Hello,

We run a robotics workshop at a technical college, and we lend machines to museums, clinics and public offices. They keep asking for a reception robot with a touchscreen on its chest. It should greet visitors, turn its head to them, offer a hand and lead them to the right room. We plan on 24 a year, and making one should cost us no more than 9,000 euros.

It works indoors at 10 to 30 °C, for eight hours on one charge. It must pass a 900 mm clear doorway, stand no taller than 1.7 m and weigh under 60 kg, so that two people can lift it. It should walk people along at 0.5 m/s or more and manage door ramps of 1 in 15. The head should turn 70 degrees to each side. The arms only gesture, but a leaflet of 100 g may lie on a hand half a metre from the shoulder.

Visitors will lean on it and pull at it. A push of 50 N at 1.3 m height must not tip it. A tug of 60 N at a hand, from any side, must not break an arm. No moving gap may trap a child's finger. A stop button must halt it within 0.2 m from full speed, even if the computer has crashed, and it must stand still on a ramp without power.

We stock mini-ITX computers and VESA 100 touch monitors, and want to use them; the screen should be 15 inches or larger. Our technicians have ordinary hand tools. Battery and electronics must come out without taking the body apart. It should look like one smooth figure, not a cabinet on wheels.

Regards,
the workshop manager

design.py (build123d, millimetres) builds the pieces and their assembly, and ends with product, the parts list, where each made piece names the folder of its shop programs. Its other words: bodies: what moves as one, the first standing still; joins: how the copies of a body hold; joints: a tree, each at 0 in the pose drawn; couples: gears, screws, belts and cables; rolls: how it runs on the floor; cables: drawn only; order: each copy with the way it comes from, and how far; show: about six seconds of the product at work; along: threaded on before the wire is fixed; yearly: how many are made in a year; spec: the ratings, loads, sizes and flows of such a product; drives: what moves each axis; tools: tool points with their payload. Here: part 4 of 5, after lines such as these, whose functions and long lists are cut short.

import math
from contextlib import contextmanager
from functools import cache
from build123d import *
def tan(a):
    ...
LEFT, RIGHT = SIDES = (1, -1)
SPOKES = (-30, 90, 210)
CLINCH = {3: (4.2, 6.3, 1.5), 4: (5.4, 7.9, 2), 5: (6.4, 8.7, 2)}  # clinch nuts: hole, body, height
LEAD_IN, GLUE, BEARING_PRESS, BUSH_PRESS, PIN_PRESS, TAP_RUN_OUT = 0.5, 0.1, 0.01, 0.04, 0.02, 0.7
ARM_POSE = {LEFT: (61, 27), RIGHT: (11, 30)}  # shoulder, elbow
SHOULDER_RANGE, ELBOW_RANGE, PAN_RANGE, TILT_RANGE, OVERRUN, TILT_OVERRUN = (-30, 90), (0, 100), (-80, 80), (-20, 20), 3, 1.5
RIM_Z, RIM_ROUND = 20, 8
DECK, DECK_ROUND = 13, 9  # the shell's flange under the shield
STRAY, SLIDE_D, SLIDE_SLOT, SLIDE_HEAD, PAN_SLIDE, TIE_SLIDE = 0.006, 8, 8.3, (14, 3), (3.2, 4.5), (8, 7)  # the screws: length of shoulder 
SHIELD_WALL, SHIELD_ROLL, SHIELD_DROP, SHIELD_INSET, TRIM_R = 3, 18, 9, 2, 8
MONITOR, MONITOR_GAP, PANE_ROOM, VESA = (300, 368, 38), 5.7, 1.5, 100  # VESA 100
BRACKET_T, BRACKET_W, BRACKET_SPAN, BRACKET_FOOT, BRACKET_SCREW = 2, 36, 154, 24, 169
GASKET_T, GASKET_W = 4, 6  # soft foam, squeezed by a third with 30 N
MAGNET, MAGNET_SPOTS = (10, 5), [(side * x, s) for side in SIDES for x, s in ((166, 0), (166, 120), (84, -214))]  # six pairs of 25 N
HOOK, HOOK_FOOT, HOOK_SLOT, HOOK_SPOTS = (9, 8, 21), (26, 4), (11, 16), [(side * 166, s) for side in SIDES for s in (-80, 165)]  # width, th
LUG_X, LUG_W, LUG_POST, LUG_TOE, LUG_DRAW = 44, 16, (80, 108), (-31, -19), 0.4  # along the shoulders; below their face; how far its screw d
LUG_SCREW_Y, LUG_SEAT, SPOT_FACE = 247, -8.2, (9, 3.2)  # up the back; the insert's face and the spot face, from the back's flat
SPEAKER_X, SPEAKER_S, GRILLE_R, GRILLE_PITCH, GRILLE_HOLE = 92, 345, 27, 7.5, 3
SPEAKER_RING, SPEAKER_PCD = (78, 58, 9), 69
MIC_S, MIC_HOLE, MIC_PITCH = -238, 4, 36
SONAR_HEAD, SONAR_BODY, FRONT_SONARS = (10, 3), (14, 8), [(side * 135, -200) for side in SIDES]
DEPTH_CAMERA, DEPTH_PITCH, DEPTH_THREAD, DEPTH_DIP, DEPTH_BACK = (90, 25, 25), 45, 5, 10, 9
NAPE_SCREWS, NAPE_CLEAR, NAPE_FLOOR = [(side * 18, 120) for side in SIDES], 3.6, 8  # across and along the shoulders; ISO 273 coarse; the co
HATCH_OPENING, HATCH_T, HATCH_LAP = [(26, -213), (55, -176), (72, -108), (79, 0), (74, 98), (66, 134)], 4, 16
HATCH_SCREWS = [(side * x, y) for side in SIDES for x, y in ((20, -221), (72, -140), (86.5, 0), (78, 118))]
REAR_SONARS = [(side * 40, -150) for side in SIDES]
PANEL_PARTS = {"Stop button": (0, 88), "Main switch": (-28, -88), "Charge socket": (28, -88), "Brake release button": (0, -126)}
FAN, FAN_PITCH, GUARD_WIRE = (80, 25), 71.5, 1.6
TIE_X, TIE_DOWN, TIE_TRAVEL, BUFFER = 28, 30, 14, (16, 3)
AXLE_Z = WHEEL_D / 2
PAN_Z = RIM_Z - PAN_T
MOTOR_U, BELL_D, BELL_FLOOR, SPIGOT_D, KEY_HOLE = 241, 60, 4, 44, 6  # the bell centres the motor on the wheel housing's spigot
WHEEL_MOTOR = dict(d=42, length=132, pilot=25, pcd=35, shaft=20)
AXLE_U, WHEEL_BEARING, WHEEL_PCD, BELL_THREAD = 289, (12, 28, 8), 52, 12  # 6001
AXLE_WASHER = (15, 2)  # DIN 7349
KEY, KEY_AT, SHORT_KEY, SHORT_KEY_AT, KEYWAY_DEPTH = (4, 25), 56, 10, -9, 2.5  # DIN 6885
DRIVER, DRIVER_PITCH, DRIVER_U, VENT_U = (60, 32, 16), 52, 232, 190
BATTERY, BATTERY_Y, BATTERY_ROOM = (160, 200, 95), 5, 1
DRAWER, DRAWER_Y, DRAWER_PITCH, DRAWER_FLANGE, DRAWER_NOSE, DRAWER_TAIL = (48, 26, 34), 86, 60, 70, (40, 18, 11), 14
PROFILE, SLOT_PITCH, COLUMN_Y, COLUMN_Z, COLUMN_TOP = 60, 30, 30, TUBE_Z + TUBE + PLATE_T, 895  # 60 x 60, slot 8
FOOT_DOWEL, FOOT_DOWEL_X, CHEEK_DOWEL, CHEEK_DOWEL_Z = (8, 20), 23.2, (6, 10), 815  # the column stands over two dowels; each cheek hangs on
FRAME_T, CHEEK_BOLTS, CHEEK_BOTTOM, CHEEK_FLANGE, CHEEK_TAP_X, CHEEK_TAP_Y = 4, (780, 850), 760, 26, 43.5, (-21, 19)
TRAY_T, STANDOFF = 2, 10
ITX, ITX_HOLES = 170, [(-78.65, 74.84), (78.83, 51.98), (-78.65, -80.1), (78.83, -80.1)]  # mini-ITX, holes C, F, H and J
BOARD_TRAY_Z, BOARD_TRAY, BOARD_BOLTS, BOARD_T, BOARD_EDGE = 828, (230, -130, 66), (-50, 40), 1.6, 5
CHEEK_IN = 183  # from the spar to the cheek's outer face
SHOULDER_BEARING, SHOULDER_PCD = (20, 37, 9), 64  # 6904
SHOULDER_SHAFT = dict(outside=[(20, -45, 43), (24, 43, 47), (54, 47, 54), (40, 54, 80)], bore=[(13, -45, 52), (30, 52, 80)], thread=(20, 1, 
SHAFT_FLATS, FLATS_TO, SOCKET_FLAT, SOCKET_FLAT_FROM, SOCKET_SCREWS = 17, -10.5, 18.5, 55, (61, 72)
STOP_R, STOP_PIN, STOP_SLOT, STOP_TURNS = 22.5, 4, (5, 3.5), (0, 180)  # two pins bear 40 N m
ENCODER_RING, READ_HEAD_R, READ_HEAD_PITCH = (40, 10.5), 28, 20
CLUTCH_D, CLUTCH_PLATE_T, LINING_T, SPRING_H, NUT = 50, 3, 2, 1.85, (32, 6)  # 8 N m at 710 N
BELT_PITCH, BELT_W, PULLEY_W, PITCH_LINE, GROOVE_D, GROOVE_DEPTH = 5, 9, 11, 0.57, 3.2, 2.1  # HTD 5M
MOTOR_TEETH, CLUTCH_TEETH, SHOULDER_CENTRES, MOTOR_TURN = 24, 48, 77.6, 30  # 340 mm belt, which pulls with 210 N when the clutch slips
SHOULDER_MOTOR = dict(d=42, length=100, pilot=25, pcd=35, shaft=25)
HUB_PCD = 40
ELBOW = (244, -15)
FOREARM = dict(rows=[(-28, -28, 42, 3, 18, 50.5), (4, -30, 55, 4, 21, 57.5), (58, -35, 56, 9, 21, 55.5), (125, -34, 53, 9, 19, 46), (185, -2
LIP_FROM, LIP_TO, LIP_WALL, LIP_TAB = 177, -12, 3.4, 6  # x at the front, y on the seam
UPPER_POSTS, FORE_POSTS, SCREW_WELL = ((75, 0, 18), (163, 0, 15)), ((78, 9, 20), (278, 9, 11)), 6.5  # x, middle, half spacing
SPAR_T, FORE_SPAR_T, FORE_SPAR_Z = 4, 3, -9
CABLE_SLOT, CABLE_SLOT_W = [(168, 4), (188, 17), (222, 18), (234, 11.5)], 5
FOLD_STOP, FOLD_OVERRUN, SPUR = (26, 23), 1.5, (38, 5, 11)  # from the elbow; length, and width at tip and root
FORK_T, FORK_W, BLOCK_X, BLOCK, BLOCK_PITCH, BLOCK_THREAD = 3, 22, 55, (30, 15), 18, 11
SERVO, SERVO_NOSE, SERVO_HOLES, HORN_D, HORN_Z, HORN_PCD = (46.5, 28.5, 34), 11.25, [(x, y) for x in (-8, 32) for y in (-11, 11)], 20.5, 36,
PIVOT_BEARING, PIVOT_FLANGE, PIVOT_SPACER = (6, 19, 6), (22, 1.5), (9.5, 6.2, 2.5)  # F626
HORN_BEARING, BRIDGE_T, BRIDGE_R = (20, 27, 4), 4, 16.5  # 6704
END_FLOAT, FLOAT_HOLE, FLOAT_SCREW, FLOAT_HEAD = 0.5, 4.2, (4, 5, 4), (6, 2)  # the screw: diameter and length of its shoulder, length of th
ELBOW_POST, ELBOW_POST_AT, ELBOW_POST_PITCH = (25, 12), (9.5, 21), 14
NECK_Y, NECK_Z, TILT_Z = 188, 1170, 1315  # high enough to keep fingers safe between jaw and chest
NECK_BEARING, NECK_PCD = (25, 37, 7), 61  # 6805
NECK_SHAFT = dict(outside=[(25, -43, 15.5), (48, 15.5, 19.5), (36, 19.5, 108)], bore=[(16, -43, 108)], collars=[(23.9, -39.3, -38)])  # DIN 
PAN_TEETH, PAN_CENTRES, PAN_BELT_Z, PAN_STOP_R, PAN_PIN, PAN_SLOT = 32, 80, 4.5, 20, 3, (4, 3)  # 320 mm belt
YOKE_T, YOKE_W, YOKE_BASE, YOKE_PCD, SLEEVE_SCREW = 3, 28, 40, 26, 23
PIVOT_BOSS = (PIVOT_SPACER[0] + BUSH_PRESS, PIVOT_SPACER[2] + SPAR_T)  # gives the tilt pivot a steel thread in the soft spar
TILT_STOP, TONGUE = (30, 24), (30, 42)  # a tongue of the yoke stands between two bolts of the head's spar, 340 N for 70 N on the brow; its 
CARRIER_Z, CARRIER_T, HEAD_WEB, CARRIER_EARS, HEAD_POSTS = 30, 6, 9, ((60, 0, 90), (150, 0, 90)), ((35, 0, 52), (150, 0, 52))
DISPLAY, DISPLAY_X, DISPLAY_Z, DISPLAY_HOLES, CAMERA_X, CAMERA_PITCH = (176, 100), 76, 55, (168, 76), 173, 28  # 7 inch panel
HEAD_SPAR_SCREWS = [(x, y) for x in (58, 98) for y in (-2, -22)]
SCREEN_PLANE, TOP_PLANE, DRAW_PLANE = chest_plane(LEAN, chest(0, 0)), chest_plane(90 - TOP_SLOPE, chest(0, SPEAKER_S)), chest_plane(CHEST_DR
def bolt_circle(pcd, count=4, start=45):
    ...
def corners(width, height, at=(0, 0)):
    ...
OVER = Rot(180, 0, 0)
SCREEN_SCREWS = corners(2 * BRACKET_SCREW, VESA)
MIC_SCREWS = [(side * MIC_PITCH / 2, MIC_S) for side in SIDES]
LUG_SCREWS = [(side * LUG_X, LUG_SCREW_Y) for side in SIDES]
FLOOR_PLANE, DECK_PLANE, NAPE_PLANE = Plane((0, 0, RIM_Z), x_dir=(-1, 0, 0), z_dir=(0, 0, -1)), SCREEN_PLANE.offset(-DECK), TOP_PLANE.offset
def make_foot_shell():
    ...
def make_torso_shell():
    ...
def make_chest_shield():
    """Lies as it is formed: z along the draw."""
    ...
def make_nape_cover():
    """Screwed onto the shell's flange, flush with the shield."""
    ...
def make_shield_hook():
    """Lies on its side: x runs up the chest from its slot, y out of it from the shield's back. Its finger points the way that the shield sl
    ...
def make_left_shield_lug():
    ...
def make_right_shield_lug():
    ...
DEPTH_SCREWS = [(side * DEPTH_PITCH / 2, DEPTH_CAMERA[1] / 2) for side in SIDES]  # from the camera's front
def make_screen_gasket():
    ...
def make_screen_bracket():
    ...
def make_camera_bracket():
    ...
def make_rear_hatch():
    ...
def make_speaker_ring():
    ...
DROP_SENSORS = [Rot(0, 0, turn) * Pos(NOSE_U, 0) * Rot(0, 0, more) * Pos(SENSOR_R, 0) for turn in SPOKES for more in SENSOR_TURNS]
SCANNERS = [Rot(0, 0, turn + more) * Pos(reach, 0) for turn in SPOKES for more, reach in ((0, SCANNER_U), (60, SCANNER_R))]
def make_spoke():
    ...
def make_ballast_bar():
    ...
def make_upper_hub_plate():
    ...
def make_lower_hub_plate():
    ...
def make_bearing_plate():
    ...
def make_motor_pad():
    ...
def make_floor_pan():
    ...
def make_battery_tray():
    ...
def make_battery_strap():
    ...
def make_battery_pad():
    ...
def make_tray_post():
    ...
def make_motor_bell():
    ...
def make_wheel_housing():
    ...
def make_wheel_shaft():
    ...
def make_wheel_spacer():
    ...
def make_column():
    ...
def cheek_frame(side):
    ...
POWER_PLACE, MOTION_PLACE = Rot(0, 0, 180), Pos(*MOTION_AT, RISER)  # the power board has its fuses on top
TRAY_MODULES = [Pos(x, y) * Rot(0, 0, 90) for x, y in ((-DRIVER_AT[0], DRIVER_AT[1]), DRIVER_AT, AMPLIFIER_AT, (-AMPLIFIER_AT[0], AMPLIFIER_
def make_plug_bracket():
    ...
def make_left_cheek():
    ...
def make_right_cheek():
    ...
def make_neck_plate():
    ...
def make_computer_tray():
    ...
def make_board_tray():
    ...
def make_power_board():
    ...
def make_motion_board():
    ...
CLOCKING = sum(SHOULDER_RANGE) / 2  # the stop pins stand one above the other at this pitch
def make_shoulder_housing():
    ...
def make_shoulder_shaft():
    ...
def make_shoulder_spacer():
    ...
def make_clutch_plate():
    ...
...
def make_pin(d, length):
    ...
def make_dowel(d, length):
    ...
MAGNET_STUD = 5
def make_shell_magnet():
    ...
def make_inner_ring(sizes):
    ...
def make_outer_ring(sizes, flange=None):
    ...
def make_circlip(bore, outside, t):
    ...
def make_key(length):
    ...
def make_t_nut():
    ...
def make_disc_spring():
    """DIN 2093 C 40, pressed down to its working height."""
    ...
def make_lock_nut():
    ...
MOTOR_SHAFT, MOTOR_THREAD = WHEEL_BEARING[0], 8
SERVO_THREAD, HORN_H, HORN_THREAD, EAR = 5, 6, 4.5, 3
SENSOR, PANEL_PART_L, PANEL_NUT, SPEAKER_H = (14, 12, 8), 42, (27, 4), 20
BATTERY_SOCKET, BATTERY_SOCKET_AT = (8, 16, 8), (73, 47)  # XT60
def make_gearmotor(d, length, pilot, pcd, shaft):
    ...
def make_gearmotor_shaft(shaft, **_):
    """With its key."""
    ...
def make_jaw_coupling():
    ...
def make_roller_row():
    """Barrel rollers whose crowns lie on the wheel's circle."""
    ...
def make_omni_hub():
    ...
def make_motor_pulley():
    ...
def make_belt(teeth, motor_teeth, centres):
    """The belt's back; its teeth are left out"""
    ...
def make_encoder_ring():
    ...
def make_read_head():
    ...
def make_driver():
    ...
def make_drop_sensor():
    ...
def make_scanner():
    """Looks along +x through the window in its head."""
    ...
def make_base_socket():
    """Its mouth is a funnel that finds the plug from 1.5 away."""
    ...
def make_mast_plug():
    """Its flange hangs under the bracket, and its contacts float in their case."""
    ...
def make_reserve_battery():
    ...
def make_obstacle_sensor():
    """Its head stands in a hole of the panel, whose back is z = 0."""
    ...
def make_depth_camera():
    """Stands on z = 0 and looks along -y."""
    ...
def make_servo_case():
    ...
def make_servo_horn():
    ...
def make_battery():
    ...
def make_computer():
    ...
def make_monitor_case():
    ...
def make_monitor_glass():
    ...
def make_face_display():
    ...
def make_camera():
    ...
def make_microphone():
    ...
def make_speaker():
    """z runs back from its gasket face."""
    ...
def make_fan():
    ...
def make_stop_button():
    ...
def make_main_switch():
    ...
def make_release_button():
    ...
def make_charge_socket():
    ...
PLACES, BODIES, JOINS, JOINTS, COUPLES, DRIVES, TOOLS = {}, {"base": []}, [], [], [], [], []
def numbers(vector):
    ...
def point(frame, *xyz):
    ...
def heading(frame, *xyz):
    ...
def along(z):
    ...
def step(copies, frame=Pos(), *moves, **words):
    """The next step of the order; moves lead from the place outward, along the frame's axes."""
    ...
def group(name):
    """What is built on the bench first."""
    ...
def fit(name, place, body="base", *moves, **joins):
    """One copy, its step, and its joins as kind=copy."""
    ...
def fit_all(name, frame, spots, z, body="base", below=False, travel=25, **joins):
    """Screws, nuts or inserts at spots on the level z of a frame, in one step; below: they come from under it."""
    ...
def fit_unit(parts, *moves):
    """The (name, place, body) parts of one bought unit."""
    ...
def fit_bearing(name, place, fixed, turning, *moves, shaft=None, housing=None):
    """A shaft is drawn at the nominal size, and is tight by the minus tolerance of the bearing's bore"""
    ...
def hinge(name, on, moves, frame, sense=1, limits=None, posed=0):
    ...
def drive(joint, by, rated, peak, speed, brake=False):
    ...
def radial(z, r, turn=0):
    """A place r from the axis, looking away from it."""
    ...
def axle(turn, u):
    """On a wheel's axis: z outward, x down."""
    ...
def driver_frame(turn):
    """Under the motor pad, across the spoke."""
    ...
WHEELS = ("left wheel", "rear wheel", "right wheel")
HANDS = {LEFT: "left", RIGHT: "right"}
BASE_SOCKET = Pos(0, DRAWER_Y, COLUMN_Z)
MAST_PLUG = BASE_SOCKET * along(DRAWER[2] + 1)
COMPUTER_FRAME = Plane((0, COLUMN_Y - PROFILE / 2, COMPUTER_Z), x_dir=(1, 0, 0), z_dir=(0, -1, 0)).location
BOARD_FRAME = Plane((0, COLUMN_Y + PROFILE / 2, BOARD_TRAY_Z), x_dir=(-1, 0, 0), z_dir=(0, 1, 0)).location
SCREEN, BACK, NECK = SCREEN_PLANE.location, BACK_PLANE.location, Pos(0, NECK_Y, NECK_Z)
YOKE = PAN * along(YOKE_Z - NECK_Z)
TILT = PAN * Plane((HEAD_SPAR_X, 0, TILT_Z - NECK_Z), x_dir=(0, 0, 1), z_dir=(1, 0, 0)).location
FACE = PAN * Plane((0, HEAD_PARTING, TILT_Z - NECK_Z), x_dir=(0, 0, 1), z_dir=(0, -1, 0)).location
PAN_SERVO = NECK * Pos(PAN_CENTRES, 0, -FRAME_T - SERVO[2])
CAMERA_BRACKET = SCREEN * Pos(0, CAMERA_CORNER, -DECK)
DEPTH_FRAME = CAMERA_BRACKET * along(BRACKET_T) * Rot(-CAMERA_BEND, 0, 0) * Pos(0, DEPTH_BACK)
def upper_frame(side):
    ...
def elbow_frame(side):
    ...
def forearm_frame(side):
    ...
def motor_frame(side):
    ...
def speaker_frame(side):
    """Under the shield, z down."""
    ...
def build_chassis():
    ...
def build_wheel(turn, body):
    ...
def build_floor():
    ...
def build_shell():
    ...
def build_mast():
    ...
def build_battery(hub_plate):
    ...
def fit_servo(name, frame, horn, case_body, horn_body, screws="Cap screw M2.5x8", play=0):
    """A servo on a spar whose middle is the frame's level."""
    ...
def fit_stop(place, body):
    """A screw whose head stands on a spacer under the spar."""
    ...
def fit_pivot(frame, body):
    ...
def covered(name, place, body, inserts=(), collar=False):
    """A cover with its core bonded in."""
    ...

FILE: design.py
def build_arm(side):
    hand, upper, elbow, fore = HANDS[side], upper_frame(side), elbow_frame(side), forearm_frame(side)
    arm, forearm, hub, title = hand + " upper arm", hand + " forearm", upper * Rot(0, 0, side * CLOCKING), hand.title()
    flat = lambda z, t: along(z) if side == LEFT else along(z + t) * OVER
    upper_spots, fore_spots, spacer = post_spots(UPPER_POSTS), post_spots(FORE_POSTS, side), PIVOT_SPACER[2]
    covers = [covered(title + " forearm outer", fore, forearm, (fore_spots, FORE_SPAR_Z + FORE_SPAR_T)), covered(title + " forearm inner", fore * OVER, forearm),
              covered(title + " upper outer", upper, arm, (upper_spots, SPAR_T / 2)), covered(title + " upper inner", upper * OVER, arm, collar=True)]
    with group(hand + " forearm spar") as spar:
        plate = fit("Forearm spar", fore * flat(FORE_SPAR_Z, FORE_SPAR_T), forearm)
        fit_bearing("Pivot bearing", fore * along(FORE_SPAR_Z - PIVOT_FLANGE[1]), forearm, arm, -15, housing=plate)  # set with retaining compound
        fit("Elbow block", fore * along(FORE_SPAR_Z + FORE_SPAR_T), forearm, 20)
        fit_all("Cap screw M4x12", fore, FORK_SCREWS, FORE_SPAR_Z, forearm, below=True)
    with group(hand + " bridge") as bridge:
        plate = fit("Elbow bridge", elbow * flat(BRIDGE_Z, BRIDGE_T), arm)
        fit_bearing("Horn bearing", elbow * along(BRIDGE_Z), arm, forearm, 15, housing=plate)
    with group(hand + " arm") as unit:
        fit("Arm hub", hub, arm)
        fit("Upper spar", upper * flat(-SPAR_T / 2, SPAR_T), arm, side * 20)
        fit_all("Cap screw M4x10", hub, bolt_circle(HUB_PCD), SPAR_T / 2, arm)
        by = fit_servo("Elbow servo", elbow, fore, arm, forearm, "Servo shoulder screw", END_FLOAT)
        fit_stop(elbow * Pos(FOLD_STOP[0], side * FOLD_STOP[1]), arm)
        fit("Pivot spacer", elbow * along(-SPAR_T / 2 - spacer), arm, -15)
        step(spar, fore, -60)
        fit_pivot(elbow, arm)
        fit("Elbow post", elbow * Pos(ELBOW_POST_AT[0], side * ELBOW_POST_AT[1], SPAR_T / 2), arm, 20)
        step(bridge, elbow, 20)
        fit_all("Button screw M5x45", elbow, [(x, side * y) for x, y in POST_SCREWS], -SPAR_T / 2, arm, below=True, travel=55)  # tightened once the fork's hub has centred the bridge
        fit("Horn hub", fore * along(HUB_Z), forearm, 15)
        fit("Elbow fork", fore * along(FORK_Z), forearm, 30)
        fit_all("Cap screw M2x12", fore, bolt_circle(HORN_PCD), FORK_Z + FORK_T, forearm)
        fit_all("Button screw M4x10", fore, FORK_SCREWS, FORK_Z + FORK_T, forearm)
        step(covers[0], fore, 70)
        step(covers[1], fore, -40)
        fit_all("Cap screw M3x10", fore, fore_spots, FORE_SPAR_Z - FORE_FLOOR, forearm, below=True)
        step(covers[2], upper, 70)
        step(covers[3], upper, -140)
        fit_all("Cap screw M3x12", upper, upper_spots, -SPAR_T / 2 - UPPER_FLOOR, arm, below=True, travel=50)
        fit(title + " elbow lip", upper, arm, (LIP_TAB + 1, 0, 0), (0, -side * 50, 0), glue=title + " upper outer cover-1")
    step(unit, upper, 120)
    for z in SOCKET_SCREWS:
        fit("Cap screw M5x12", hub * radial(z - CHEEK_IN, SOCKET_FLAT, 180), arm, 20)
    hinge(hand + " elbow", arm, forearm, elbow, -side, ELBOW_RANGE, ARM_POSE[side][1])
    drive(hand + " elbow", by, 1.2, 3, 90)
    TOOLS.append({"on": title + " forearm outer cover-1", "at": numbers(point(fore, FOREARM["rows"][-1][0] + FOREARM["ends"][1], side * FORE_POSTS[0][1], 1)), "payload_kg": 0.1})  # a leaflet


def build_monitor():
    with group("monitor") as unit:
        back = -MONITOR_GAP - MONITOR[2] - BRACKET_T
        fit_unit([("Monitor case", SCREEN * along(-MONITOR_GAP), "base"), ("Monitor glass", SCREEN * along(-MONITOR_GAP), "base")])
        for side in SIDES:
            fit("Screen bracket", SCREEN * Pos(0, side * VESA / 2, back), "base", -50)
        fit_all("Button screw M4x8", SCREEN, corners(VESA, VESA), back, below=True)
    step(unit, SCREEN, 60)
    fit_all("Button screw M4x8", SCREEN, SCREEN_SCREWS, BRACKET_T - DECK)


def build_depth_camera():
    with group("depth camera") as unit:
        fit("Camera bracket", CAMERA_BRACKET)
        fit("Depth camera", DEPTH_FRAME, "base", 20)
        fit_all("Cap screw M3x6", DEPTH_FRAME, DEPTH_SCREWS, -BRACKET_T, below=True)
    step(unit, DEPTH_FRAME, 10, (0, -80, 0))
    fit("Microphone", SCREEN * Pos(0, MIC_S, BRACKET_T - DECK), "base", 20)
    fit_all("Cap screw M3x8", SCREEN, MIC_SCREWS, BRACKET_T + BOARD_T - DECK)


def build_nape():
    fit("Nape cover", TOP_PLANE.location, "base", 20)
    fit_all("Cap screw M3x12", NAPE_PLANE.location, NAPE_SCREWS, NAPE_FLOOR)


def build_shield(magnets):
    with group("shield") as unit:
        shield = fit("Chest shield", DRAW_PLANE.location)
        fit("Screen gasket", SCREEN * along(-SHIELD_WALL - GASKET_T), "base", -20, glue=shield)
        mates = fit_all("Shield magnet", SCREEN, MAGNET_SPOTS, -SHIELD_WALL, below=True, glue=shield)
        fit_all("Obstacle sensor", SCREEN, FRONT_SONARS, -SHIELD_WALL, travel=-20, glue=shield)
        for x, s in HOOK_SPOTS:
            fit("Shield hook", SCREEN * Plane((x - HOOK[0] / 2, s, -SHIELD_WALL - GLUE), x_dir=(0, 1, 0), z_dir=(1, 0, 0)).location, "base", (0, -20, 0), glue=shield)
        for side in SIDES:
            with group(HANDS[side] + " lug") as with_insert:
                lug = fit(HANDS[side].title() + " shield lug", TOP_PLANE.location)
                fit_all("Insert M4", BACK, [(-side * LUG_X, LUG_SCREW_Y)], LUG_SEAT, press=lug)
            step(with_insert, TOP_PLANE.location, -20)
            JOINS.append([lug, shield, "glue"])
            frame = speaker_frame(side)
            fit("Speaker ring", frame, "base", 20, glue=shield)
            fit("Speaker", frame * along(SPEAKER_RING[2]), "base", 20)
            fit_all("Tapping screw 2.9x9.5", frame, bolt_circle(SPEAKER_PCD), SPEAKER_RING[2] + 2)
    step(unit, TOP_PLANE.location, (0, -30, 0), 5, (0, -75, 0), (0, -60, 60))
    fit_all("Button screw M4x10", BACK, LUG_SCREWS, -SPOT_FACE[1])
    JOINS.extend([a, b, "magnet"] for a, b in zip(mates, magnets))


def build_head():
    with group("yoke") as unit:
        yoke = fit("Neck yoke", YOKE, "neck")
        fit_bearing("Pivot bearing", TILT * along(FORE_SPAR_Z - PIVOT_FLANGE[1]), "neck", "head", -15, housing=yoke)
        fit("Cable bush", YOKE, "neck", 15, press=yoke)
        fit("Neck sleeve", YOKE * OVER, "neck", 20)
        fit_all("Tapping screw 2.9x9.5", YOKE, [(0, side * SLEEVE_SCREW) for side in SIDES], YOKE_T, "neck")
    step(unit, Pos(), 85)
    fit_all("Cap screw M3x10", YOKE, bolt_circle(YOKE_PCD), YOKE_T, "neck")
    with group("tilt") as unit:
        spar = fit("Head spar", TILT * along(-SPAR_T / 2), "head")
        fit("Pivot boss", TILT * along(SPAR_T / 2 - PIVOT_BOSS[1]), "head", -15, press=spar)
        for side in SIDES:
            fit_stop(stop := TILT * Pos(TILT_STOP[0], side * TILT_STOP[1]), "head")
            fit("Nut M6", stop * along(SPAR_T / 2), "head", 15)
        by = fit_servo("Head servo", TILT, TILT, "head", "neck")
    step(unit, Pos(), 60)
    fit_pivot(TILT, "head")
    fit_all("Cap screw M2x6", TILT, bolt_circle(HORN_PCD), HORN_FACE + YOKE_T, "neck")
    with group("face carrier") as loaded:
        carrier = fit("Face carrier", FACE, "head")
        fit_all("Insert M3", FACE, CARRIER_INSERTS, CARRIER_Z, "head", below=True, press=carrier)
        fit("Face display", FACE * Pos(DISPLAY_X, 0, DISPLAY_Z), "head", 20)
        fit("Camera", FACE * Pos(CAMERA_X, 0, DISPLAY_Z), "head", 20)
        fit_all("Tapping screw 2.9x9.5", FACE, DISPLAY_SCREWS + CAMERA_SCREWS, DISPLAY_Z + BOARD_T, "head")
    with group("face") as unit:
        shell = fit("Front head shell", FACE, "head")
        fit("Face window", FACE, "head", -110, glue=shell)
        frame = fit("Face frame", FACE, "head", -90, glue=shell)
        fit_all("Insert M3", FACE, FRAME_SCREWS, FRAME_Z, "head", below=True, press=frame)
        step(loaded, FACE, -90)
        fit_all("Cap screw M3x10", FACE, FRAME_SCREWS, CARRIER_Z, "head", below=True)
    step(unit, FACE, 120)
    fit_all("Cap screw M3x8", FACE, HEAD_SPAR_SCREWS, CARRIER_Z - SPAR_T, "head", below=True)
    with group("back of the head") as unit:
        shell = fit("Rear head shell", FACE * OVER, "head")
        fit("Rear head core", FACE * OVER, "head", -110, glue=shell)
    step(unit, FACE, -130)
    fit_all("Cap screw M3x60", FACE, post_spots(HEAD_POSTS), CARRIER_Z - HEAD_FLOOR, "head", below=True, travel=140)
    hinge("tilt", "neck", "head", TILT, 1, TILT_RANGE)
    drive("tilt", by, 1.2, 1.4, 60)


def build_hatch():
    with group("hatch") as unit:
        hatch = fit("Rear hatch", BACK)
        fit_all("Obstacle sensor", BACK, REAR_SONARS, 0, travel=-20, glue=hatch)
        for name, at in PANEL_PARTS.items():
            fit(name, BACK * Pos(*at, HATCH_T), "base", 50)
        fit_all("Panel nut", BACK, PANEL_PARTS.values(), 0, below=True, travel=50)
        fit("Fan", BACK * OVER, "base", 20)
        fit_all("Button screw M4x35", BACK, corners(FAN_PITCH, FAN_PITCH), HATCH_T, travel=40)
        fit("Finger guard", BACK * along(-FAN[1]) * OVER, "base", 20)
        fit_all("Nut M4", BACK, corners(FAN_PITCH, FAN_PITCH), -FAN[1] - GUARD_WIRE, below=True)
    step(unit, BACK, 60)
    fit_all("Button screw M4x10", BACK, HATCH_SCREWS, HATCH_T)


def build():
    hub_plate = build_chassis()
    for turn, body in zip(SPOKES, WHEELS):
        build_wheel(turn, body)
    build_floor()
    magnets = build_shell()
    build_mast()
    build_battery(hub_plate)
    for side in SIDES:
        build_arm(side)
    build_depth_camera()
    build_monitor()
    build_nape()
    build_head()
    build_shield(magnets)
    build_hatch()


build()


# ================================================================ Cables
# The base's are tied to the spokes before the shell goes on, the mast's to the column on the bench; ties and small plugs are left out
# Sockets on the two boards; those of the base stand in the order in which their cables leave, from the back
POWER_LANES = ("rear wheel", "left wheel", "right wheel")
DATA_LANES = [f"{lobe} wheel{what}" for lobe in ("rear", "right", "left") for what in (" sensors", "")]
POWER_PLUGS = {"battery": (-60, -44), "switch": (-40, -44), "charge": (-70, -8), "stop": (0, 3), "control": (50, 5), "release": (-52, 20), "reserve": (-70, 27), "brakes": (16.6, 28),
               **{name: (12 * k + 16, -57) for k, name in enumerate(("right shoulder", *POWER_LANES, "left shoulder"))},
               "computer": (-56, 84), "monitor": (-28, 84), "amplifier": (-16, 84), "fan": (-4, 84), "motion": (38, 84)}
MOTION_PLUGS = {"control": (-47, -37), "power": (-24, -37), **{name: (12 * k - 8, -37) for k, name in enumerate(DATA_LANES)},
                **{name: (18 * k - 45, 37) for k, name in enumerate(("left encoder", "left elbow", "pan", "tilt", "right elbow", "right encoder"))},
                **{name: (-side * 62, 16 * k - 16) for side, last in ((LEFT, "rear sonars"), (RIGHT, "computer")) for k, name in enumerate((HANDS[side] + " shoulder", HANDS[side] + " sonar", last))}}
CABLES, POWER, DATA, BUS = [], "#8c1c16 rubber", "grey rubber", "black rubber"
MAIN_CORE, MAIN_PITCH, DRIVER_LEAD = 4.4, 7.2, 5.5  # single cores of 4 mm2 on XT60 plugs; 2 x 0.75 mm2


def cable(d, finish, *corners):
    """A cable that runs straight from corner to corner, and round each on four diameters. A body's name holds for the corners after it."""
    spots, body = [], "base"
    for corner in corners:
        if isinstance(corner, str):
            body = corner
        else:
            spots.append((body, Vector(corner)))
    legs = [b[1] - a[1] for a, b in zip(spots, spots[1:])]
    needs = [0, *(4 * d * tan(a.get_angle(b) / 2) for a, b in zip(legs, legs[1:])), 0]
    room = [min(1, (leg.length - 1) / (a + b + 0.01)) for leg, a, b in zip(legs, needs, needs[1:])]
    cuts = [0, *(need * min(a, b) for need, a, b in zip(needs[1:], room, room[1:])), 0]
    through = []
    for k, leg in enumerate(legs):
        way = leg.normalized()
        through += [[spots[k][0], spots[k][1] + way * cuts[k], way], [spots[k + 1][0], spots[k + 1][1] - way * cuts[k + 1], way]]
    CABLES.append({"d": d, "finish": finish, "through": [[body, numbers(p), numbers(way)] for body, p, way in through]})


def lead(frame, spot, way, length):
    """The end of a cable on a part, and its first corner."""
    return [point(frame, *spot), point(frame, *spot) + heading(frame, *way) * length]


def socket(place, spot, lift):
    return lead(BOARD_FRAME * place, (*spot, STANDOFF + BOARD_T), (0, 0, 1), lift)


def power(name, lift, pole=0):
    x, y = POWER_PLUGS[name]
    return socket(POWER_PLACE, (x + pole * MAIN_PITCH / 2, y), lift)


def motion(name, lift):
    return socket(MOTION_PLACE, MOTION_PLUGS[name], lift)


def port(x, rise):
    return lead(COMPUTER_FRAME, (x, ITX / 2, STANDOFF + 9), (0, 1, 0), rise)


def terminal(frame, end, side, length):
    """At one end of a driver or the amplifier."""
    return lead(frame, (end * (DRIVER[0] / 2 - 8), side * 10, 9), (end, 0, 0), length)


def aside(start, x):
    """From a socket's first corner sideways."""
    return [*start, Vector(x, start[1].Y, start[1].Z)]


def down_the_stem(start, row, pole, top=790):
    """Behind the column to the mast's plug, which has a row of six leads for power and one for data."""
    end = lead(MAST_PLUG, ((pole - 2.5) * 8, row * 5.5, DRAWER_TAIL), (0, 0, 1), 250)
    return [*start, (start[-1].X, start[-1].Y, top), (1.4 * end[1].X + start[-1].X / 2, (start[-1].Y + end[1].Y) / 2 - 16, 600), *end[::-1]]


def from_the_socket(face, across, z, length):
    """Out of the left, rear or right face of the base's socket."""
    return lead(BASE_SOCKET * Rot(0, 0, 90 * face), (DRAWER[face % 2] / 2, across, z), (1, 0, 0), length)


def service_loop(start, end, low, *more):
    """Hangs behind the hatch, long enough for the hatch to come 250 away."""
    return [*start, (start[-1].X, start[-1].Y, low), *(more or [(end[0].X, end[0].Y, low)]), *end]


def under_the_tray(start, x, y):
    """From the power board round the tray's lower edge, and up beside the column."""
    return [*start, (x, start[1].Y, 680), (x, y, 680)]


def wire_the_column():
    for k, pole in enumerate(SIDES[::-1]):
        cable(MAIN_CORE, POWER, *down_the_stem(power("battery", 54, pole), -1, k, 740))
    cable(4, POWER, *down_the_stem(aside(power("brakes", 46), 72), -1, 2, 760))
    for k, wheel in enumerate(POWER_LANES):
        cable(DRIVER_LEAD, POWER, *down_the_stem(aside(power(wheel, 62 - 8 * k), 88), -1, 3 + k))
    for k, name in enumerate(DATA_LANES):
        cable(3 if "sensors" in name else 4, DATA, *down_the_stem(aside(motion(name, 39 - 5 * k), -88), 1, 5 - k))


def wire_the_base():
    for pole in SIDES:  # a loop in the rear lobe lets the battery down 220, where it is unplugged
        end, more = lead(Pos(*BATTERY_SOCKET_AT, BATTERY[2] + PAN_Z), (0, -pole * MAIN_PITCH / 2, BATTERY_SOCKET[2]), (0, 0, 1), 22 + 3 * pole), 3 * pole
        cable(MAIN_CORE, POWER, *from_the_socket(1, more, 12, 98 + more), (end[1].X, 197 + more, end[1].Z), *end[::-1])
    for k, (turn, wheel) in enumerate(zip(SPOKES, WHEELS)):
        spoke, driver = Rot(0, 0, turn), driver_frame(turn)

        def to_the_spoke(side, z, v):
            """The pair that lies nearer to the column passes its front corner."""
            inner, rear = side == k - 1, k == 1
            start = from_the_socket(k, side * (14 if rear else 6), z, 22 if inner or rear else 42)
            return [*start, *[(start[1].X, -25, start[1].Z)] * inner, point(spoke, 150 if rear else 125, side * v, COLUMN_Z + z - 8 * rear)]

        cable(DRIVER_LEAD, POWER, *to_the_spoke(1, 14, 44), *terminal(driver * along(2), -1, 1, 34)[::-1])
        cable(4, DATA, *to_the_spoke(1, 22, 50), *terminal(driver * along(2), -1, -1, 44)[::-1])
        end = lead(axle(turn, MOTOR_U), (-WHEEL_MOTOR["d"] / 2, 0, 9 - WHEEL_MOTOR["length"]), (-1, 0, 0), 37)
        cable(6, BUS, point(driver, 0, DRIVER[1] / 2, 8), *end[::-1])
        end = lead(spoke, (150, 1 - WHEEL_MOTOR["d"] / 2, AXLE_Z), (0, -1, 0), 32)
        cable(3, POWER, *to_the_spoke(-1, 14, 42), (end[1].X, end[1].Y, 135), *end[::-1])
        first, second, third, nose, valley = (along(RIM_Z + SENSOR[2]) * place for place in DROP_SENSORS[3 * k:3 * k + 3] + SCANNERS[2 * k:2 * k + 2])
        out, into = (lambda place: lead(place, (0, 3, 0), (0, 0, 1), 18)), (lambda place, rise=18: lead(place, (0, -3, 0), (0, 0, 1), rise)[::-1])
        cable(3, DATA, *to_the_spoke(-1, 22, 38), point(spoke, 200, -46, 130), point(spoke, 290, -64, 62), *into(first, 34))
        for a, b, *between in ((first, nose), (nose, second), (second, third), (third, valley, point(spoke, 350, 76, 46), point(spoke, 130, 76, 46))):
            cable(2.5, DATA, *out(a), *between, *into(b))

def wire_the_arm(side):
    hand, cheek, upper = HANDS[side], cheek_frame(side), upper_frame(side)
    driver = BOARD_FRAME * TRAY_MODULES[side == RIGHT] * along(TRAY_T)
    start, end = power(hand + " shoulder", 37), terminal(driver, -1, -side, 30)
    cable(DRIVER_LEAD, POWER, *start, (end[1].X, start[1].Y, end[1].Z), *end[::-1])
    end = terminal(driver, 1, side, 50)
    cable(3, DATA, *aside(motion(hand + " shoulder", 16), end[1].X), *end[::-1])
    cable(5, BUS, *terminal(driver, 1, 0, 110), *lead(motor_frame(side), (SHOULDER_MOTOR["d"] / 2, 0, SHOULDER_MOTOR["length"] - 9), (1, 0, 0), 45)[::-1])
    start = motion(hand + " encoder", 16)
    cable(3, DATA, *start, (side * 24, start[1].Y, 1040), point(cheek, 60, side * 50, -12), *lead(cheek, (0, side * (READ_HEAD_R + 6), -FRAME_T - 3), (0, side, 0), 16)[::-1])
    start, turn = motion(hand + " elbow", 16), point(cheek, 0, 0, SHOULDER_SHAFT["outside"][0][1] - 11)
    cable(3, BUS, *start, (side * 16, start[1].Y, 1020), (turn.X, turn.Y, 1060), turn, hand + " upper arm",
          *[point(upper, x, side * y, z) for x, y, z in ((0, 0, 14), (150, 0, 10), (168, 4, 8), (179, 11.1, 0), (*CABLE_SLOT[1], 0), (*CABLE_SLOT[2], 0), (232, 12.6, 0), (236, 13, 26), (236, ELBOW[1] + SERVO[1] / 2, 26))])


def wire_the_head():
    foot, top = NECK_Z + NECK_SHAFT["outside"][0][1] - 25, YOKE_Z - NECK_Z + 13
    rise = lambda x, y: [(x, NECK_Y + y, foot), "neck", point(NECK, x, y, top), "head"]
    over_the_column = lambda x: [*port(x, 100), (x, 80, 925), (x, 125, 1010)]
    start = motion("pan", 28)
    cable(3, BUS, *start, *lead(PAN_SERVO, (12, 0, 0), (0, 0, -1), 40)[::-1])
    cable(3, BUS, *motion("tilt", 30), *rise(0, 4.5), point(TILT, -24, -28, 20), *lead(TILT, (10, -SERVO[1] / 2, 20), (0, -1, 0), 14)[::-1])
    cable(3.5, DATA, *over_the_column(4), *rise(3, -2.5), point(FACE, -20, -3, 20), *lead(FACE, (20, -3, DISPLAY_Z), (0, 0, -1), 35)[::-1])
    cable(3, DATA, *over_the_column(-4), *rise(-3.5, -2), point(FACE, -20, 8, 19), point(FACE, 12, 30, 19), point(FACE, 125, 30, 19), point(FACE, CAMERA_X + 17, 0, 19),
          *lead(FACE, (CAMERA_X + 6, 0, DISPLAY_Z + BOARD_T / 2), (1, 0, 0), 11)[::-1])


def wire_the_chest():
    amplifier, back = BOARD_FRAME * TRAY_MODULES[2] * along(TRAY_T), -MONITOR_GAP - MONITOR[2]
    start = power("motion", 114)
    cable(5.5, POWER, *start, (60, start[1].Y, 880), *motion("power", 32)[::-1])
    cable(4.5, DATA, *power("control", 102), *motion("control", 20)[::-1])
    for pole in SIDES:
        start, end = power("reserve", 30 - 1.2 * pole, 0.7 * pole), terminal(BOARD_FRAME * TRAY_MODULES[3] * along(TRAY_T + 20), 1, -0.25 * pole, 26)
        cable(2, POWER, *start, (start[1].X + 20, start[1].Y, end[1].Z), (end[1].X, start[1].Y, end[1].Z), end[0])
    start, end = aside(motion("computer", 18), -96), port(-68, 60)
    cable(4, DATA, *start, (-90, 20, start[2].Z), (-88, end[1].Y, 930), *end[::-1])
    end = port(-56, 62)
    cable(4.5, POWER, *under_the_tray(power("computer", 24), -56, 25), (-56, 25, end[1].Z), *end[::-1])
    cable(4.5, POWER, *under_the_tray(power("monitor", 24), -46, 35), (-46, 35, 900), *lead(SCREEN, (-46, 0, back), (0, 0, -1), 30)[::-1])
    cable(6, DATA, *port(45, 65), *lead(SCREEN, (45, -15, back), (0, 0, -1), 30)[::-1])
    start, end = power("amplifier", 32), terminal(amplifier, 1, -1, 20)
    cable(4.5, POWER, *start, (start[1].X - 20, start[1].Y, 726), (end[1].X, start[1].Y, end[1].Z), *end[::-1])
    start, end = port(-40, 30), lead(amplifier, (0, -DRIVER[1] / 2, 9), (0, -1, 0), 14)
    cable(3, DATA, *start, (-40, -45, start[1].Z), (end[1].X, -20, 800), (end[1].X, 30, end[1].Z), *end[::-1])
    for side in SIDES:
        start = terminal(amplifier, -1, side, 30 + 14 * (side == LEFT))
        cable(3, BUS, *start, *[(side * 100, start[1].Y, start[1].Z)] * (side == LEFT), (side * 108, 40, start[1].Z), (side * 116, 45, 960), (side * SPEAKER_X, 45, 1130),
              *lead(speaker_frame(side), (0, 18, SPEAKER_RING[2] + 15), (0, 1, 0), 35)[::-1])
        (x, s), end = FRONT_SONARS[side == RIGHT], aside(motion(HANDS[side] + " sonar", 16), side * 80)
        cable(2.5, DATA, *[point(SCREEN, x - side * inward, s + up, n) for inward, up, n in ((SONAR_BODY[0] / 2, 0, -8), (18, 0, -8), (40, 12, -8), (58, 12, -8), (58, 12, -62))],
              (side * 104, -20, 830), (side * 80, 20, end[2].Z), *end[::-1])
    cable(3, DATA, *port(64, 25), (64, -52, 850), (64, -52, 735), *lead(SCREEN, (0, MIC_S, BRACKET_T - DECK), (0, 0, -1), 32)[::-1])
    cable(4, DATA, *port(25, 28), (25, -54, 853), (25, -54, 790), *lead(DEPTH_FRAME, (25, DEPTH_CAMERA[1], DEPTH_CAMERA[2] / 2), (0, 1, 0), 30)[::-1])


def wire_the_hatch():
    panel = lambda name, length, x=0: lead(BACK, (PANEL_PARTS[name][0] + x, PANEL_PARTS[name][1], HATCH_T - PANEL_PART_L), (0, 0, -1), length)[::-1]
    sonar = lambda k, x, length: lead(BACK, (REAR_SONARS[k][0] + x, REAR_SONARS[k][1], -SONAR_BODY[1]), (0, 0, -1), length)
    cable(4, POWER, *service_loop(power("stop", 62), panel("Stop button", 16), 700, (68, 168, 700), (72, 200, 800), (72, 200, 1010)))
    for pole in SIDES:
        cable(MAIN_CORE, POWER, *service_loop(power("switch", 76 - 3 * pole, pole), panel("Main switch", 32 + 3 * pole, -pole * MAIN_PITCH / 2), 680 + 4 * pole))
    cable(5.5, POWER, *service_loop(power("charge", 66), panel("Charge socket", 22), 800, (-30, 132, 650), (-20, 172, 650), (-28, 174, 760)))
    cable(4, POWER, *service_loop(power("release", 42), panel("Brake release button", 18), 740, (-12, 120, 640), (0, 174, 640)))
    end = lead(BACK, (FAN[0] / 2, 0, 5 - FAN[1]), (1, 0, 0), 16)[::-1]
    cable(2.5, BUS, *service_loop(power("fan", 50), end, 625, (-36, 166, 625), (-54, 205, 780)))
    cable(2.5, DATA, *service_loop(aside(motion("rear sonars", 36), 84), sonar(1, -3, 24)[::-1], 800, (62, 176, 665), (40, 180, 665)))
    cable(2.5, DATA, *sonar(1, 3, 12), *sonar(0, 0, 12)[::-1])


wire_the_column()
wire_the_base()
for hand in SIDES:
    wire_the_arm(hand)
wire_the_head()
wire_the_chest()
wire_the_hatch()


def placed(name, piece):
    return [place * piece for place in PLACES[name]]


if __name__ == "__main__":
    assembly = Compound(children=[
        *placed("Lower hub plate", make_lower_hub_plate()),  # Lower hub plate
        *placed("Spoke", make_spoke()),  # Spoke
        *placed("Ballast bar", make_ballast_bar()),  # Ballast bar
        *placed("Upper hub plate", make_upper_hub_plate()),  # Upper hub plate
        *placed("Bearing plate", make_bearing_plate()),  # Bearing plate
        *placed("Motor pad", make_motor_pad()),  # Motor pad
        *placed("Tray post", make_tray_post()),  # Tray post
        *placed("Dowel 8x20", make_dowel(*FOOT_DOWEL)),  # Dowel 8x20
        *placed("Motor bell", make_motor_bell()),  # Motor bell
        *placed("Clinch nut M5", make_clinch_nut(5)),  # Clinch nut M5
        *placed("Motor driver", make_driver()),  # Motor driver
        *placed("Wheel motor", make_gearmotor(**WHEEL_MOTOR)),  # Wheel motor
        *placed("Wheel motor shaft", make_gearmotor_shaft(**WHEEL_MOTOR)),  # Wheel motor shaft
        *placed("Jaw coupling", make_jaw_coupling()),  # Jaw coupling
        *placed("Wheel shaft", make_wheel_shaft()),  # Wheel shaft
        *placed("Wheel bearing inner ring", make_inner_ring(WHEEL_BEARING)),  # Wheel bearing inner ring
        *placed("Wheel bearing outer ring", make_outer_ring(WHEEL_BEARING)),  # Wheel bearing outer ring
        *placed("Wheel housing", make_wheel_housing()),  # Wheel housing
        *placed("Circlip 28", make_circlip(24.5, 29.4, 1.2)),  # Circlip 28
        *placed("Wheel spacer", make_wheel_spacer()),  # Wheel spacer
        *placed("Key", make_key(KEY[1])),  # Key
        *placed("Short key", make_key(SHORT_KEY)),  # Short key
        *placed("Omni wheel hub", make_omni_hub()),  # Omni wheel hub
        *placed("Omni wheel rollers", make_roller_row()),  # Omni wheel rollers
        *placed("Axle washer", ring(5.3, (AXLE_WASHER[0], 0, AXLE_WASHER[1]))),  # Axle washer
        *placed("Floor pan", make_floor_pan()),  # Floor pan
        *placed("Obstacle sensor", make_obstacle_sensor()),  # Obstacle sensor
        *placed("Drop sensor", make_drop_sensor()),  # Drop sensor
        *placed("Scanner", make_scanner()),  # Scanner
        *placed("Base socket", make_base_socket()),  # Base socket
        *placed("Mast plug", make_mast_plug()),  # Mast plug
        *placed("Plug bracket", make_plug_bracket()),  # Plug bracket
        *placed("Foot shell", make_foot_shell()),  # Foot shell
        *placed("Insert M5", make_insert(5, 5)),  # Insert M5
        *placed("Torso shell", make_torso_shell()),  # Torso shell
        *placed("Insert M4", make_insert(4, 5)),  # Insert M4
        *placed("Insert M3", make_insert(3, 4)),  # Insert M3
        *placed("Shell magnet", make_shell_magnet()),  # Shell magnet
        *placed("Microphone", make_microphone()),  # Microphone
        *placed("Camera bracket", make_camera_bracket()),  # Camera bracket
        *placed("Depth camera", make_depth_camera()),  # Depth camera
        *placed("Shoulder shaft", make_shoulder_shaft()),  # Shoulder shaft
        *placed("Pin 4x10", make_pin(STOP_PIN, 10)),  # Pin 4x10
        *placed("Shoulder housing", make_shoulder_housing()),  # Shoulder housing
        *placed("Shoulder bearing inner ring", make_inner_ring(SHOULDER_BEARING)),  # Shoulder bearing inner ring
        *placed("Shoulder bearing outer ring", make_outer_ring(SHOULDER_BEARING)),  # Shoulder bearing outer ring
        *placed("Shoulder spacer", make_shoulder_spacer()),  # Shoulder spacer
        *placed("Circlip 37", ring(33, (39, 0, 1.5))),  # Circlip 37
        *placed("Left cheek", make_left_cheek()),  # Left cheek
        *placed("Dowel 6x10", make_dowel(*CHEEK_DOWEL)),  # Dowel 6x10
        *placed("Read head", make_read_head()),  # Read head
        *placed("Encoder ring", make_encoder_ring()),  # Encoder ring
        *placed("Clutch plate", make_clutch_plate()),  # Clutch plate
        *placed("Clutch lining", ring(SHOULDER_BEARING[0] + 0.4, (CLUTCH_D, 0, LINING_T))),  # Clutch lining
        *placed("Clutch pulley", make_clutch_pulley()),  # Clutch pulley
        *placed("Pulley bush", ring(SHOULDER_BEARING[0] + 0.05, (25, 0.5, PULLEY_W - 0.5))),  # Pulley bush
        *placed("Disc spring", make_disc_spring()),  # Disc spring
        *placed("Lock nut", make_lock_nut()),  # Lock nut
        *placed("Motor slide", make_motor_slide()),  # Motor slide
        *placed("Shoulder motor", make_gearmotor(**SHOULDER_MOTOR)),  # Shoulder motor
        *placed("Shoulder motor shaft", make_gearmotor_shaft(**SHOULDER_MOTOR)),  # Shoulder motor shaft
        *placed("Motor pulley", make_motor_pulley()),  # Motor pulley
        *placed("Shoulder belt", make_belt(CLUTCH_TEETH, MOTOR_TEETH, SHOULDER_CENTRES)),  # Shoulder belt
        *placed("Right cheek", make_right_cheek()),  # Right cheek
        *placed("Neck shaft", make_neck_shaft()),  # Neck shaft
        *placed("Pan pulley", make_pan_pulley()),  # Pan pulley
        *placed("Pin 3x22", make_pin(PAN_PIN, 22)),  # Pin 3x22
        *placed("Neck housing", make_neck_housing()),  # Neck housing
        *placed("Neck bearing inner ring", make_inner_ring(NECK_BEARING)),  # Neck bearing inner ring
        *placed("Neck bearing outer ring", make_outer_ring(NECK_BEARING)),  # Neck bearing outer ring
        *placed("Neck spacer", make_neck_spacer()),  # Neck spacer
        *placed("Neck plate", make_neck_plate()),  # Neck plate
        *placed("Circlip 25", ring(23.9, (28.5, 0, 1.2))),  # Circlip 25
        *placed("Neck servo", make_servo_case()),  # Neck servo
        *placed("Neck servo horn", make_servo_horn()),  # Neck servo horn
        *placed("Servo pulley", make_servo_pulley()),  # Servo pulley
        *placed("Pan belt", make_belt(PAN_TEETH, PAN_TEETH, PAN_CENTRES)),  # Pan belt
        *placed("Buffer", ring(SLIDE_SLOT, (BUFFER[0], 0, BUFFER[1]))),  # Buffer
        *placed("Column", make_column()),  # Column
        *placed("T-nut", make_t_nut()),  # T-nut
        *placed("Computer tray", make_computer_tray()),  # Computer tray
        *placed("Standoff", make_standoff()),  # Standoff
        *placed("Computer", make_computer()),  # Computer
        *placed("Board tray", make_board_tray()),  # Board tray
        *placed("Clinch nut M3", make_clinch_nut(3)),  # Clinch nut M3
        *placed("Power board", make_power_board()),  # Power board
        *placed("Motion board", make_motion_board()),  # Motion board
        *placed("Amplifier", make_driver()),  # Amplifier
        *placed("Reserve battery", make_reserve_battery()),  # Reserve battery
        *placed("Battery pad", make_battery_pad()),  # Battery pad
        *placed("Battery strap", make_battery_strap()),  # Battery strap
        *placed("Clinch nut M4", make_clinch_nut(4)),  # Clinch nut M4
        *placed("Battery tray", make_battery_tray()),  # Battery tray
        *placed("Battery", make_battery()),  # Battery
        *placed("Left forearm outer cover", make_left_forearm_outer_cover()),  # Left forearm outer cover
        *placed("Left forearm outer core", make_left_forearm_outer_core()),  # Left forearm outer core
        *placed("Left forearm inner cover", make_left_forearm_inner_cover()),  # Left forearm inner cover
        *placed("Left forearm inner core", make_left_forearm_inner_core()),  # Left forearm inner core
        *placed("Left upper outer cover", make_left_upper_outer_cover()),  # Left upper outer cover
        *placed("Left upper outer core", make_left_upper_outer_core()),  # Left upper outer core
        *placed("Left upper inner cover", make_left_upper_inner_cover()),  # Left upper inner cover
        *placed("Left upper inner core", make_left_upper_inner_core()),  # Left upper inner core
        *placed("Shoulder collar", make_shoulder_collar()),  # Shoulder collar
        *placed("Forearm spar", make_forearm_spar()),  # Forearm spar
        *placed("Pivot bearing inner ring", make_inner_ring(PIVOT_BEARING)),  # Pivot bearing inner ring
        *placed("Pivot bearing outer ring", make_outer_ring(PIVOT_BEARING, PIVOT_FLANGE)),  # Pivot bearing outer ring
        *placed("Elbow block", make_elbow_block()),  # Elbow block
        *placed("Arm hub", make_arm_hub()),  # Arm hub
        *placed("Upper spar", make_upper_spar()),  # Upper spar
        *placed("Elbow servo", make_servo_case()),  # Elbow servo
        *placed("Elbow servo horn", make_servo_horn()),  # Elbow servo horn
        *placed("Pivot spacer", make_pivot_spacer()),  # Pivot spacer
        *placed("Elbow fork", make_elbow_fork()),  # Elbow fork
        *placed("Elbow post", make_elbow_post()),  # Elbow post
        *placed("Elbow bridge", make_elbow_bridge()),  # Elbow bridge
        *placed("Horn bearing inner ring", make_inner_ring(HORN_BEARING)),  # Horn bearing inner ring
        *placed("Horn bearing outer ring", make_outer_ring(HORN_BEARING)),  # Horn bearing outer ring
        *placed("Horn hub", make_horn_hub()),  # Horn hub
        *placed("Right forearm outer cover", make_right_forearm_outer_cover()),  # Right forearm outer cover
        *placed("Right forearm outer core", make_right_forearm_outer_core()),  # Right forearm outer core
        *placed("Right forearm inner cover", make_right_forearm_inner_cover()),  # Right forearm inner cover
        *placed("Right forearm inner core", make_right_forearm_inner_core()),  # Right forearm inner core
        *placed("Right upper outer cover", make_right_upper_outer_cover()),  # Right upper outer cover
        *placed("Right upper outer core", make_right_upper_outer_core()),  # Right upper outer core
        *placed("Right upper inner cover", make_right_upper_inner_cover()),  # Right upper inner cover
        *placed("Right upper inner core", make_right_upper_inner_core()),  # Right upper inner core
        *placed("Left elbow lip", make_left_elbow_lip()),  # Left elbow lip
        *placed("Right elbow lip", make_right_elbow_lip()),  # Right elbow lip
        *placed("Monitor case", make_monitor_case()),  # Monitor case
        *placed("Monitor glass", make_monitor_glass()),  # Monitor glass
        *placed("Screen bracket", make_screen_bracket()),  # Screen bracket
        *placed("Neck yoke", make_neck_yoke()),  # Neck yoke
        *placed("Cable bush", make_cable_bush()),  # Cable bush
        *placed("Neck sleeve", make_neck_sleeve()),  # Neck sleeve
        *placed("Head spar", make_head_spar()),  # Head spar
        *placed("Pivot boss", make_pivot_boss()),  # Pivot boss
        *placed("Head servo", make_servo_case()),  # Head servo
        *placed("Head servo horn", make_servo_horn()),  # Head servo horn
        *placed("Face carrier", make_face_carrier()),  # Face carrier
        *placed("Face display", make_face_display()),  # Face display
        *placed("Camera", make_camera()),  # Camera
        *placed("Front head shell", make_front_head_shell()),  # Front head shell
        *placed("Face window", make_face_window()),  # Face window
        *placed("Face frame", make_face_frame()),  # Face frame
        *placed("Rear head shell", make_rear_head_shell()),  # Rear head shell
        *placed("Rear head core", make_rear_head_core()),  # Rear head core
        *placed("Nape cover", make_nape_cover()),  # Nape cover
        *placed("Chest shield", make_chest_shield()),  # Chest shield
        *placed("Screen gasket", make_screen_gasket()),  # Screen gasket
        *placed("Shield magnet", make_pin(*MAGNET)),  # Shield magnet
        *placed("Shield hook", make_shield_hook()),  # Shield hook
        *placed("Left shield lug", make_left_shield_lug()),  # Left shield lug
        *placed("Right shield lug", make_right_shield_lug()),  # Right shield lug
        *placed("Speaker ring", make_speaker_ring()),  # Speaker ring
        *placed("Speaker", make_speaker()),  # Speaker
        *placed("Rear hatch", make_rear_hatch()),  # Rear hatch
        *placed("Stop button", make_stop_button()),  # Stop button
        *placed("Main switch", make_main_switch()),  # Main switch
        *placed("Charge socket", make_charge_socket()),  # Charge socket
        *placed("Brake release button", make_release_button()),  # Brake release button
        *placed("Panel nut", make_nut(22, *PANEL_NUT)),  # Panel nut
        *placed("Fan", make_fan()),  # Fan
        *placed("Finger guard", make_finger_guard()),  # Finger guard
        *placed("Nut M4", make_nut(4, 7, 3.2)),  # Nut M4
        *placed("Nut M6", make_nut(6, 10, 5.2)),  # Nut M6
        *placed("Button screw M4x10", make_button_screw(4, 10)),  # Button screw M4x10
        *placed("Button screw M4x35", make_button_screw(4, 35)),  # Button screw M4x35
        *placed("Button screw M4x6", make_button_screw(4, 6)),  # Button screw M4x6
        *placed("Button screw M4x8", make_button_screw(4, 8)),  # Button screw M4x8
        *placed("Button screw M5x45", make_button_screw(5, 45)),  # Button screw M5x45
        *placed("Button screw M6x10", make_button_screw(6, 10)),  # Button screw M6x10
        *placed("Button screw M6x12", make_button_screw(6, 12)),  # Button screw M6x12
        *placed("Button screw M6x16", make_button_screw(6, 16)),  # Button screw M6x16
        *placed("Cap screw M2.5x8", make_cap_screw(2.5, 8)),  # Cap screw M2.5x8
        *placed("Cap screw M2x12", make_cap_screw(2, 12)),  # Cap screw M2x12
        *placed("Cap screw M2x20", make_cap_screw(2, 20)),  # Cap screw M2x20
        *placed("Cap screw M2x6", make_cap_screw(2, 6)),  # Cap screw M2x6
        *placed("Cap screw M3x10", make_cap_screw(3, 10)),  # Cap screw M3x10
        *placed("Cap screw M3x12", make_cap_screw(3, 12)),  # Cap screw M3x12
        *placed("Cap screw M3x6", make_cap_screw(3, 6)),  # Cap screw M3x6
        *placed("Cap screw M3x60", make_cap_screw(3, 60)),  # Cap screw M3x60
        *placed("Cap screw M3x8", make_cap_screw(3, 8)),  # Cap screw M3x8
        *placed("Cap screw M4x10", make_cap_screw(4, 10)),  # Cap screw M4x10
        *placed("Cap screw M4x12", make_cap_screw(4, 12)),  # Cap screw M4x12
        *placed("Cap screw M4x20", make_cap_screw(4, 20)),  # Cap screw M4x20
        *placed("Cap screw M4x8", make_cap_screw(4, 8)),  # Cap screw M4x8
        *placed("Cap screw M5x12", make_cap_screw(5, 12)),  # Cap screw M5x12
        *placed("Cap screw M6x12", make_cap_screw(6, 12)),  # Cap screw M6x12
        *placed("Cap screw M8x25", make_cap_screw(8, 25)),  # Cap screw M8x25
        *placed("Set screw M4x5", make_set_screw(5)),  # Set screw M4x5
        *placed("Pan shoulder screw", make_shoulder_screw(SLIDE_D, *PAN_SLIDE, 5, SLIDE_HEAD)),  # Pan shoulder screw
        *placed("Tie shoulder screw", make_shoulder_screw(SLIDE_D, *TIE_SLIDE, 5, SLIDE_HEAD)),  # Tie shoulder screw
        *placed("Servo shoulder screw", make_shoulder_screw(*FLOAT_SCREW, 2.5, FLOAT_HEAD)),  # Servo shoulder screw
        *placed("Tapping screw 2.9x9.5", make_tapping_screw(9.5)),  # Tapping screw 2.9x9.5
    ])


def made(material, finish, *names):
    return {name: {"folder": name.lower().replace(" ", "_"), "material": material, "finish": finish} for name in names}


def bought(name, finish, material, grams, threads=()):
    return {"bought": name, "finish": finish, "material": material, "grams": grams, **({"threads": list(threads)} if threads else {})}


def thread(d, start, end, male=False):
    return {"male": male, "d": d, "pitch": PITCH[d], "from": list(start), "to": list(end)}


def gearmotor(name, rating, sizes, grams):
    holes = [thread(4, (*p, 0), (*p, -MOTOR_THREAD)) for p in bolt_circle(sizes["pcd"])]
    return {name: bought(rating, "dark grey paint", "steel", grams, holes), name + " shaft": bought(rating, "steel", "steel", 30)}


def servo(name, rating, grams):
    holes = [thread(2.5, (*p, z), (*p, z + way * SERVO_THREAD)) for p in SERVO_HOLES for z, way in ((0, 1), (SERVO[2], -1))]
    return {name: bought(rating, "black plastic", "PA6-GF30", grams, holes),
            name + " horn": bought(rating, "aluminium", "aluminium", 5, [thread(2, (*p, HORN_Z), (*p, HORN_Z - HORN_THREAD)) for p in bolt_circle(HORN_PCD)])}


STEEL, BAR, SHEET = "mild steel S235", "aluminium 6061-T6", "aluminium 5052-H32"
ARM_HALVES = [f"{hand} {link} {face}" for hand in ("Left", "Right") for link in ("upper", "forearm") for face in ("outer", "inner")]
SCREW_STANDARDS = {"Cap screw": "ISO4762", "Button screw": "ISO7380", "Set screw": "ISO4026", "Tapping screw": "TAPPING"}
OMNI_WHEEL, TOUCH_MONITOR = "double omni wheel 100 x 38, 30 kg, keyed 12 mm bore", "17 inch open-frame touch monitor 12 V 18 W, VESA 100"
LARGE_SERVO = "bus servo 12 V 2.3 A, 4.1 N m stalled, 1.2 N m lasting, with position sensor"
DRAWER_CONNECTOR = "floating drawer connector, 2 poles of 35 A, 8 of 10 A and 24 for signals"
PANEL_THREAD = [thread(22, (0, 0, 0), (0, 0, -PANEL_PART_L), male=True)]

product = {
    "name": "Reception robot",
    "yearly": 24,
    "pieces": {
        **made("HDPE", "white plastic", "Foot shell", "Torso shell"),  # a rotomoulding powder of 0.94 g/cm3, coloured through, from polished moulds
        **made("ABS", "white paint", "Front head shell", "Rear head shell", "Rear hatch", *[name + " cover" for name in ARM_HALVES]),
        **made("PETG", "white plastic", "Rear head core", *[name + " core" for name in ARM_HALVES]),
        **made("PETG", "black plastic", "Neck sleeve", "Face carrier", "Face frame", "Nape cover", "Speaker ring", "Servo pulley", "Shield hook", "Left shield lug", "Right shield lug"),
        **made("rubber EPDM", "white rubber", "Left elbow lip", "Right elbow lip"),  # 40 Shore A
        **made("acrylic", "black plastic", "Chest shield"),
        **made("acrylic", "#0b0e1a plastic", "Face window"),
        **made("foam", "black foam", "Screen gasket"),
        **made(STEEL, "black paint", "Lower hub plate", "Upper hub plate", "Spoke", "Ballast bar", "Bearing plate", "Tray post", "Motor pad", "Floor pan", "Battery tray", "Battery strap"),
        **made("stainless steel 304", "stainless steel", "Clutch plate", "Motor slide"),
        **made("steel C45", "blackened steel", "Wheel shaft", "Pivot boss"),
        **made("aluminium 6063-T6", "aluminium", "Column"),
        **made("structural steel S355", "zinc steel", "Left cheek", "Right cheek"),  # S355MC, the grade for cold bending
        **made(SHEET, "aluminium", "Neck plate", "Computer tray", "Board tray", "Screen bracket", "Camera bracket", "Plug bracket", "Neck yoke", "Head spar"),
        **made("alloy steel 42CrMo4", "blackened steel", "Upper spar"),
        **made("aluminium 7075-T6", "aluminium", "Forearm spar", "Elbow fork", "Elbow bridge"),
        **made(BAR, "aluminium", "Motor bell", "Wheel housing", "Wheel spacer", "Shoulder housing", "Shoulder spacer", "Clutch pulley", "Arm hub", "Elbow block", "Elbow post", "Horn hub", "Pivot spacer", "Neck housing", "Neck shaft", "Neck spacer", "Pan pulley"),
        "Shoulder shaft": {**made("steel C45", "blackened steel", "Shoulder shaft")["Shoulder shaft"], "threads": [thread(20, *[(0, 0, z) for z in SHOULDER_SHAFT["thread"][2:]], male=True)]},
        **made("PVC", "white paint", "Shoulder collar"),
        **made("FR4", "green plastic", "Power board", "Motion board"),
        **made("foam", "black foam", "Battery pad"),  # self-adhesive
        **{name: {"bought": name.replace(kind, standard)} for name in PLACES for kind, standard in SCREW_STANDARDS.items() if name.startswith(kind)},
        **{name: {"bought": standard} for name, standard in {
            "Insert M3": "INSERT M3x4", "Insert M4": "INSERT M4x5", "Insert M5": "INSERT M5x5", "Standoff": "STANDOFF M3x10",
            "Nut M4": "ISO4032 M4", "Nut M6": "ISO4032 M6", "Shield magnet": "MAGNET 10x5", "Dowel 8x20": "ISO2338 8x20", "Dowel 6x10": "ISO2338 6x10", **{f"Clinch nut M{d}": f"CLINCH M{d}" for d in CLINCH}}.items()},
        "Pin 4x10": bought("hardened dowel pin ISO 8734, 4 m6 x 10", "steel", "bearing steel 100Cr6", 1),
        "Pin 3x22": bought("hardened dowel pin ISO 8734, 3 m6 x 22", "steel", "bearing steel 100Cr6", 1.2),
        "Shell magnet": bought("pot magnet 10 x 5 with M3 stud, 25 N", "zinc steel", "steel", 3, [thread(3, (0, 0, 0), (0, 0, -MAGNET_STUD), male=True)]),
        **{f"{name} bearing {part} ring": {"bought": standard} for name, standard in (("Wheel", "BEARING 6001"), ("Neck", "BEARING 6805")) for part in ("inner", "outer")},
        **{f"Shoulder bearing {part} ring": bought("sealed ball bearing 6904, 20 x 37 x 9", "steel", "steel", grams) for part, grams in (("inner", 13), ("outer", 24))},
        **{f"Pivot bearing {part} ring": bought("flanged ball bearing F626, 6 x 19 x 6", "steel", "steel", grams) for part, grams in (("inner", 2.5), ("outer", 6.5))},
        **{f"Horn bearing {part} ring": bought("sealed ball bearing 6704, 20 x 27 x 4, 730 N static", "steel", "steel", grams) for part, grams in (("inner", 2.4), ("outer", 3.5))},
        **{name + " shoulder screw": bought(f"low-head shoulder screw M5 x {length}, shoulder 8 x {shoulder}", "zinc steel", "steel", grams, [thread(5, (0, 0, -shoulder), (0, 0, -shoulder - length), male=True)])
           for name, (shoulder, length), grams in (("Pan", PAN_SLIDE, 5), ("Tie", TIE_SLIDE, 7))},
        "Servo shoulder screw": bought("low-head shoulder screw M2.5 x 4, shoulder 4 x 5", "stainless steel", "stainless steel", 1, [thread(2.5, (0, 0, -FLOAT_SCREW[1]), (0, 0, -sum(FLOAT_SCREW[1:])), male=True)]),
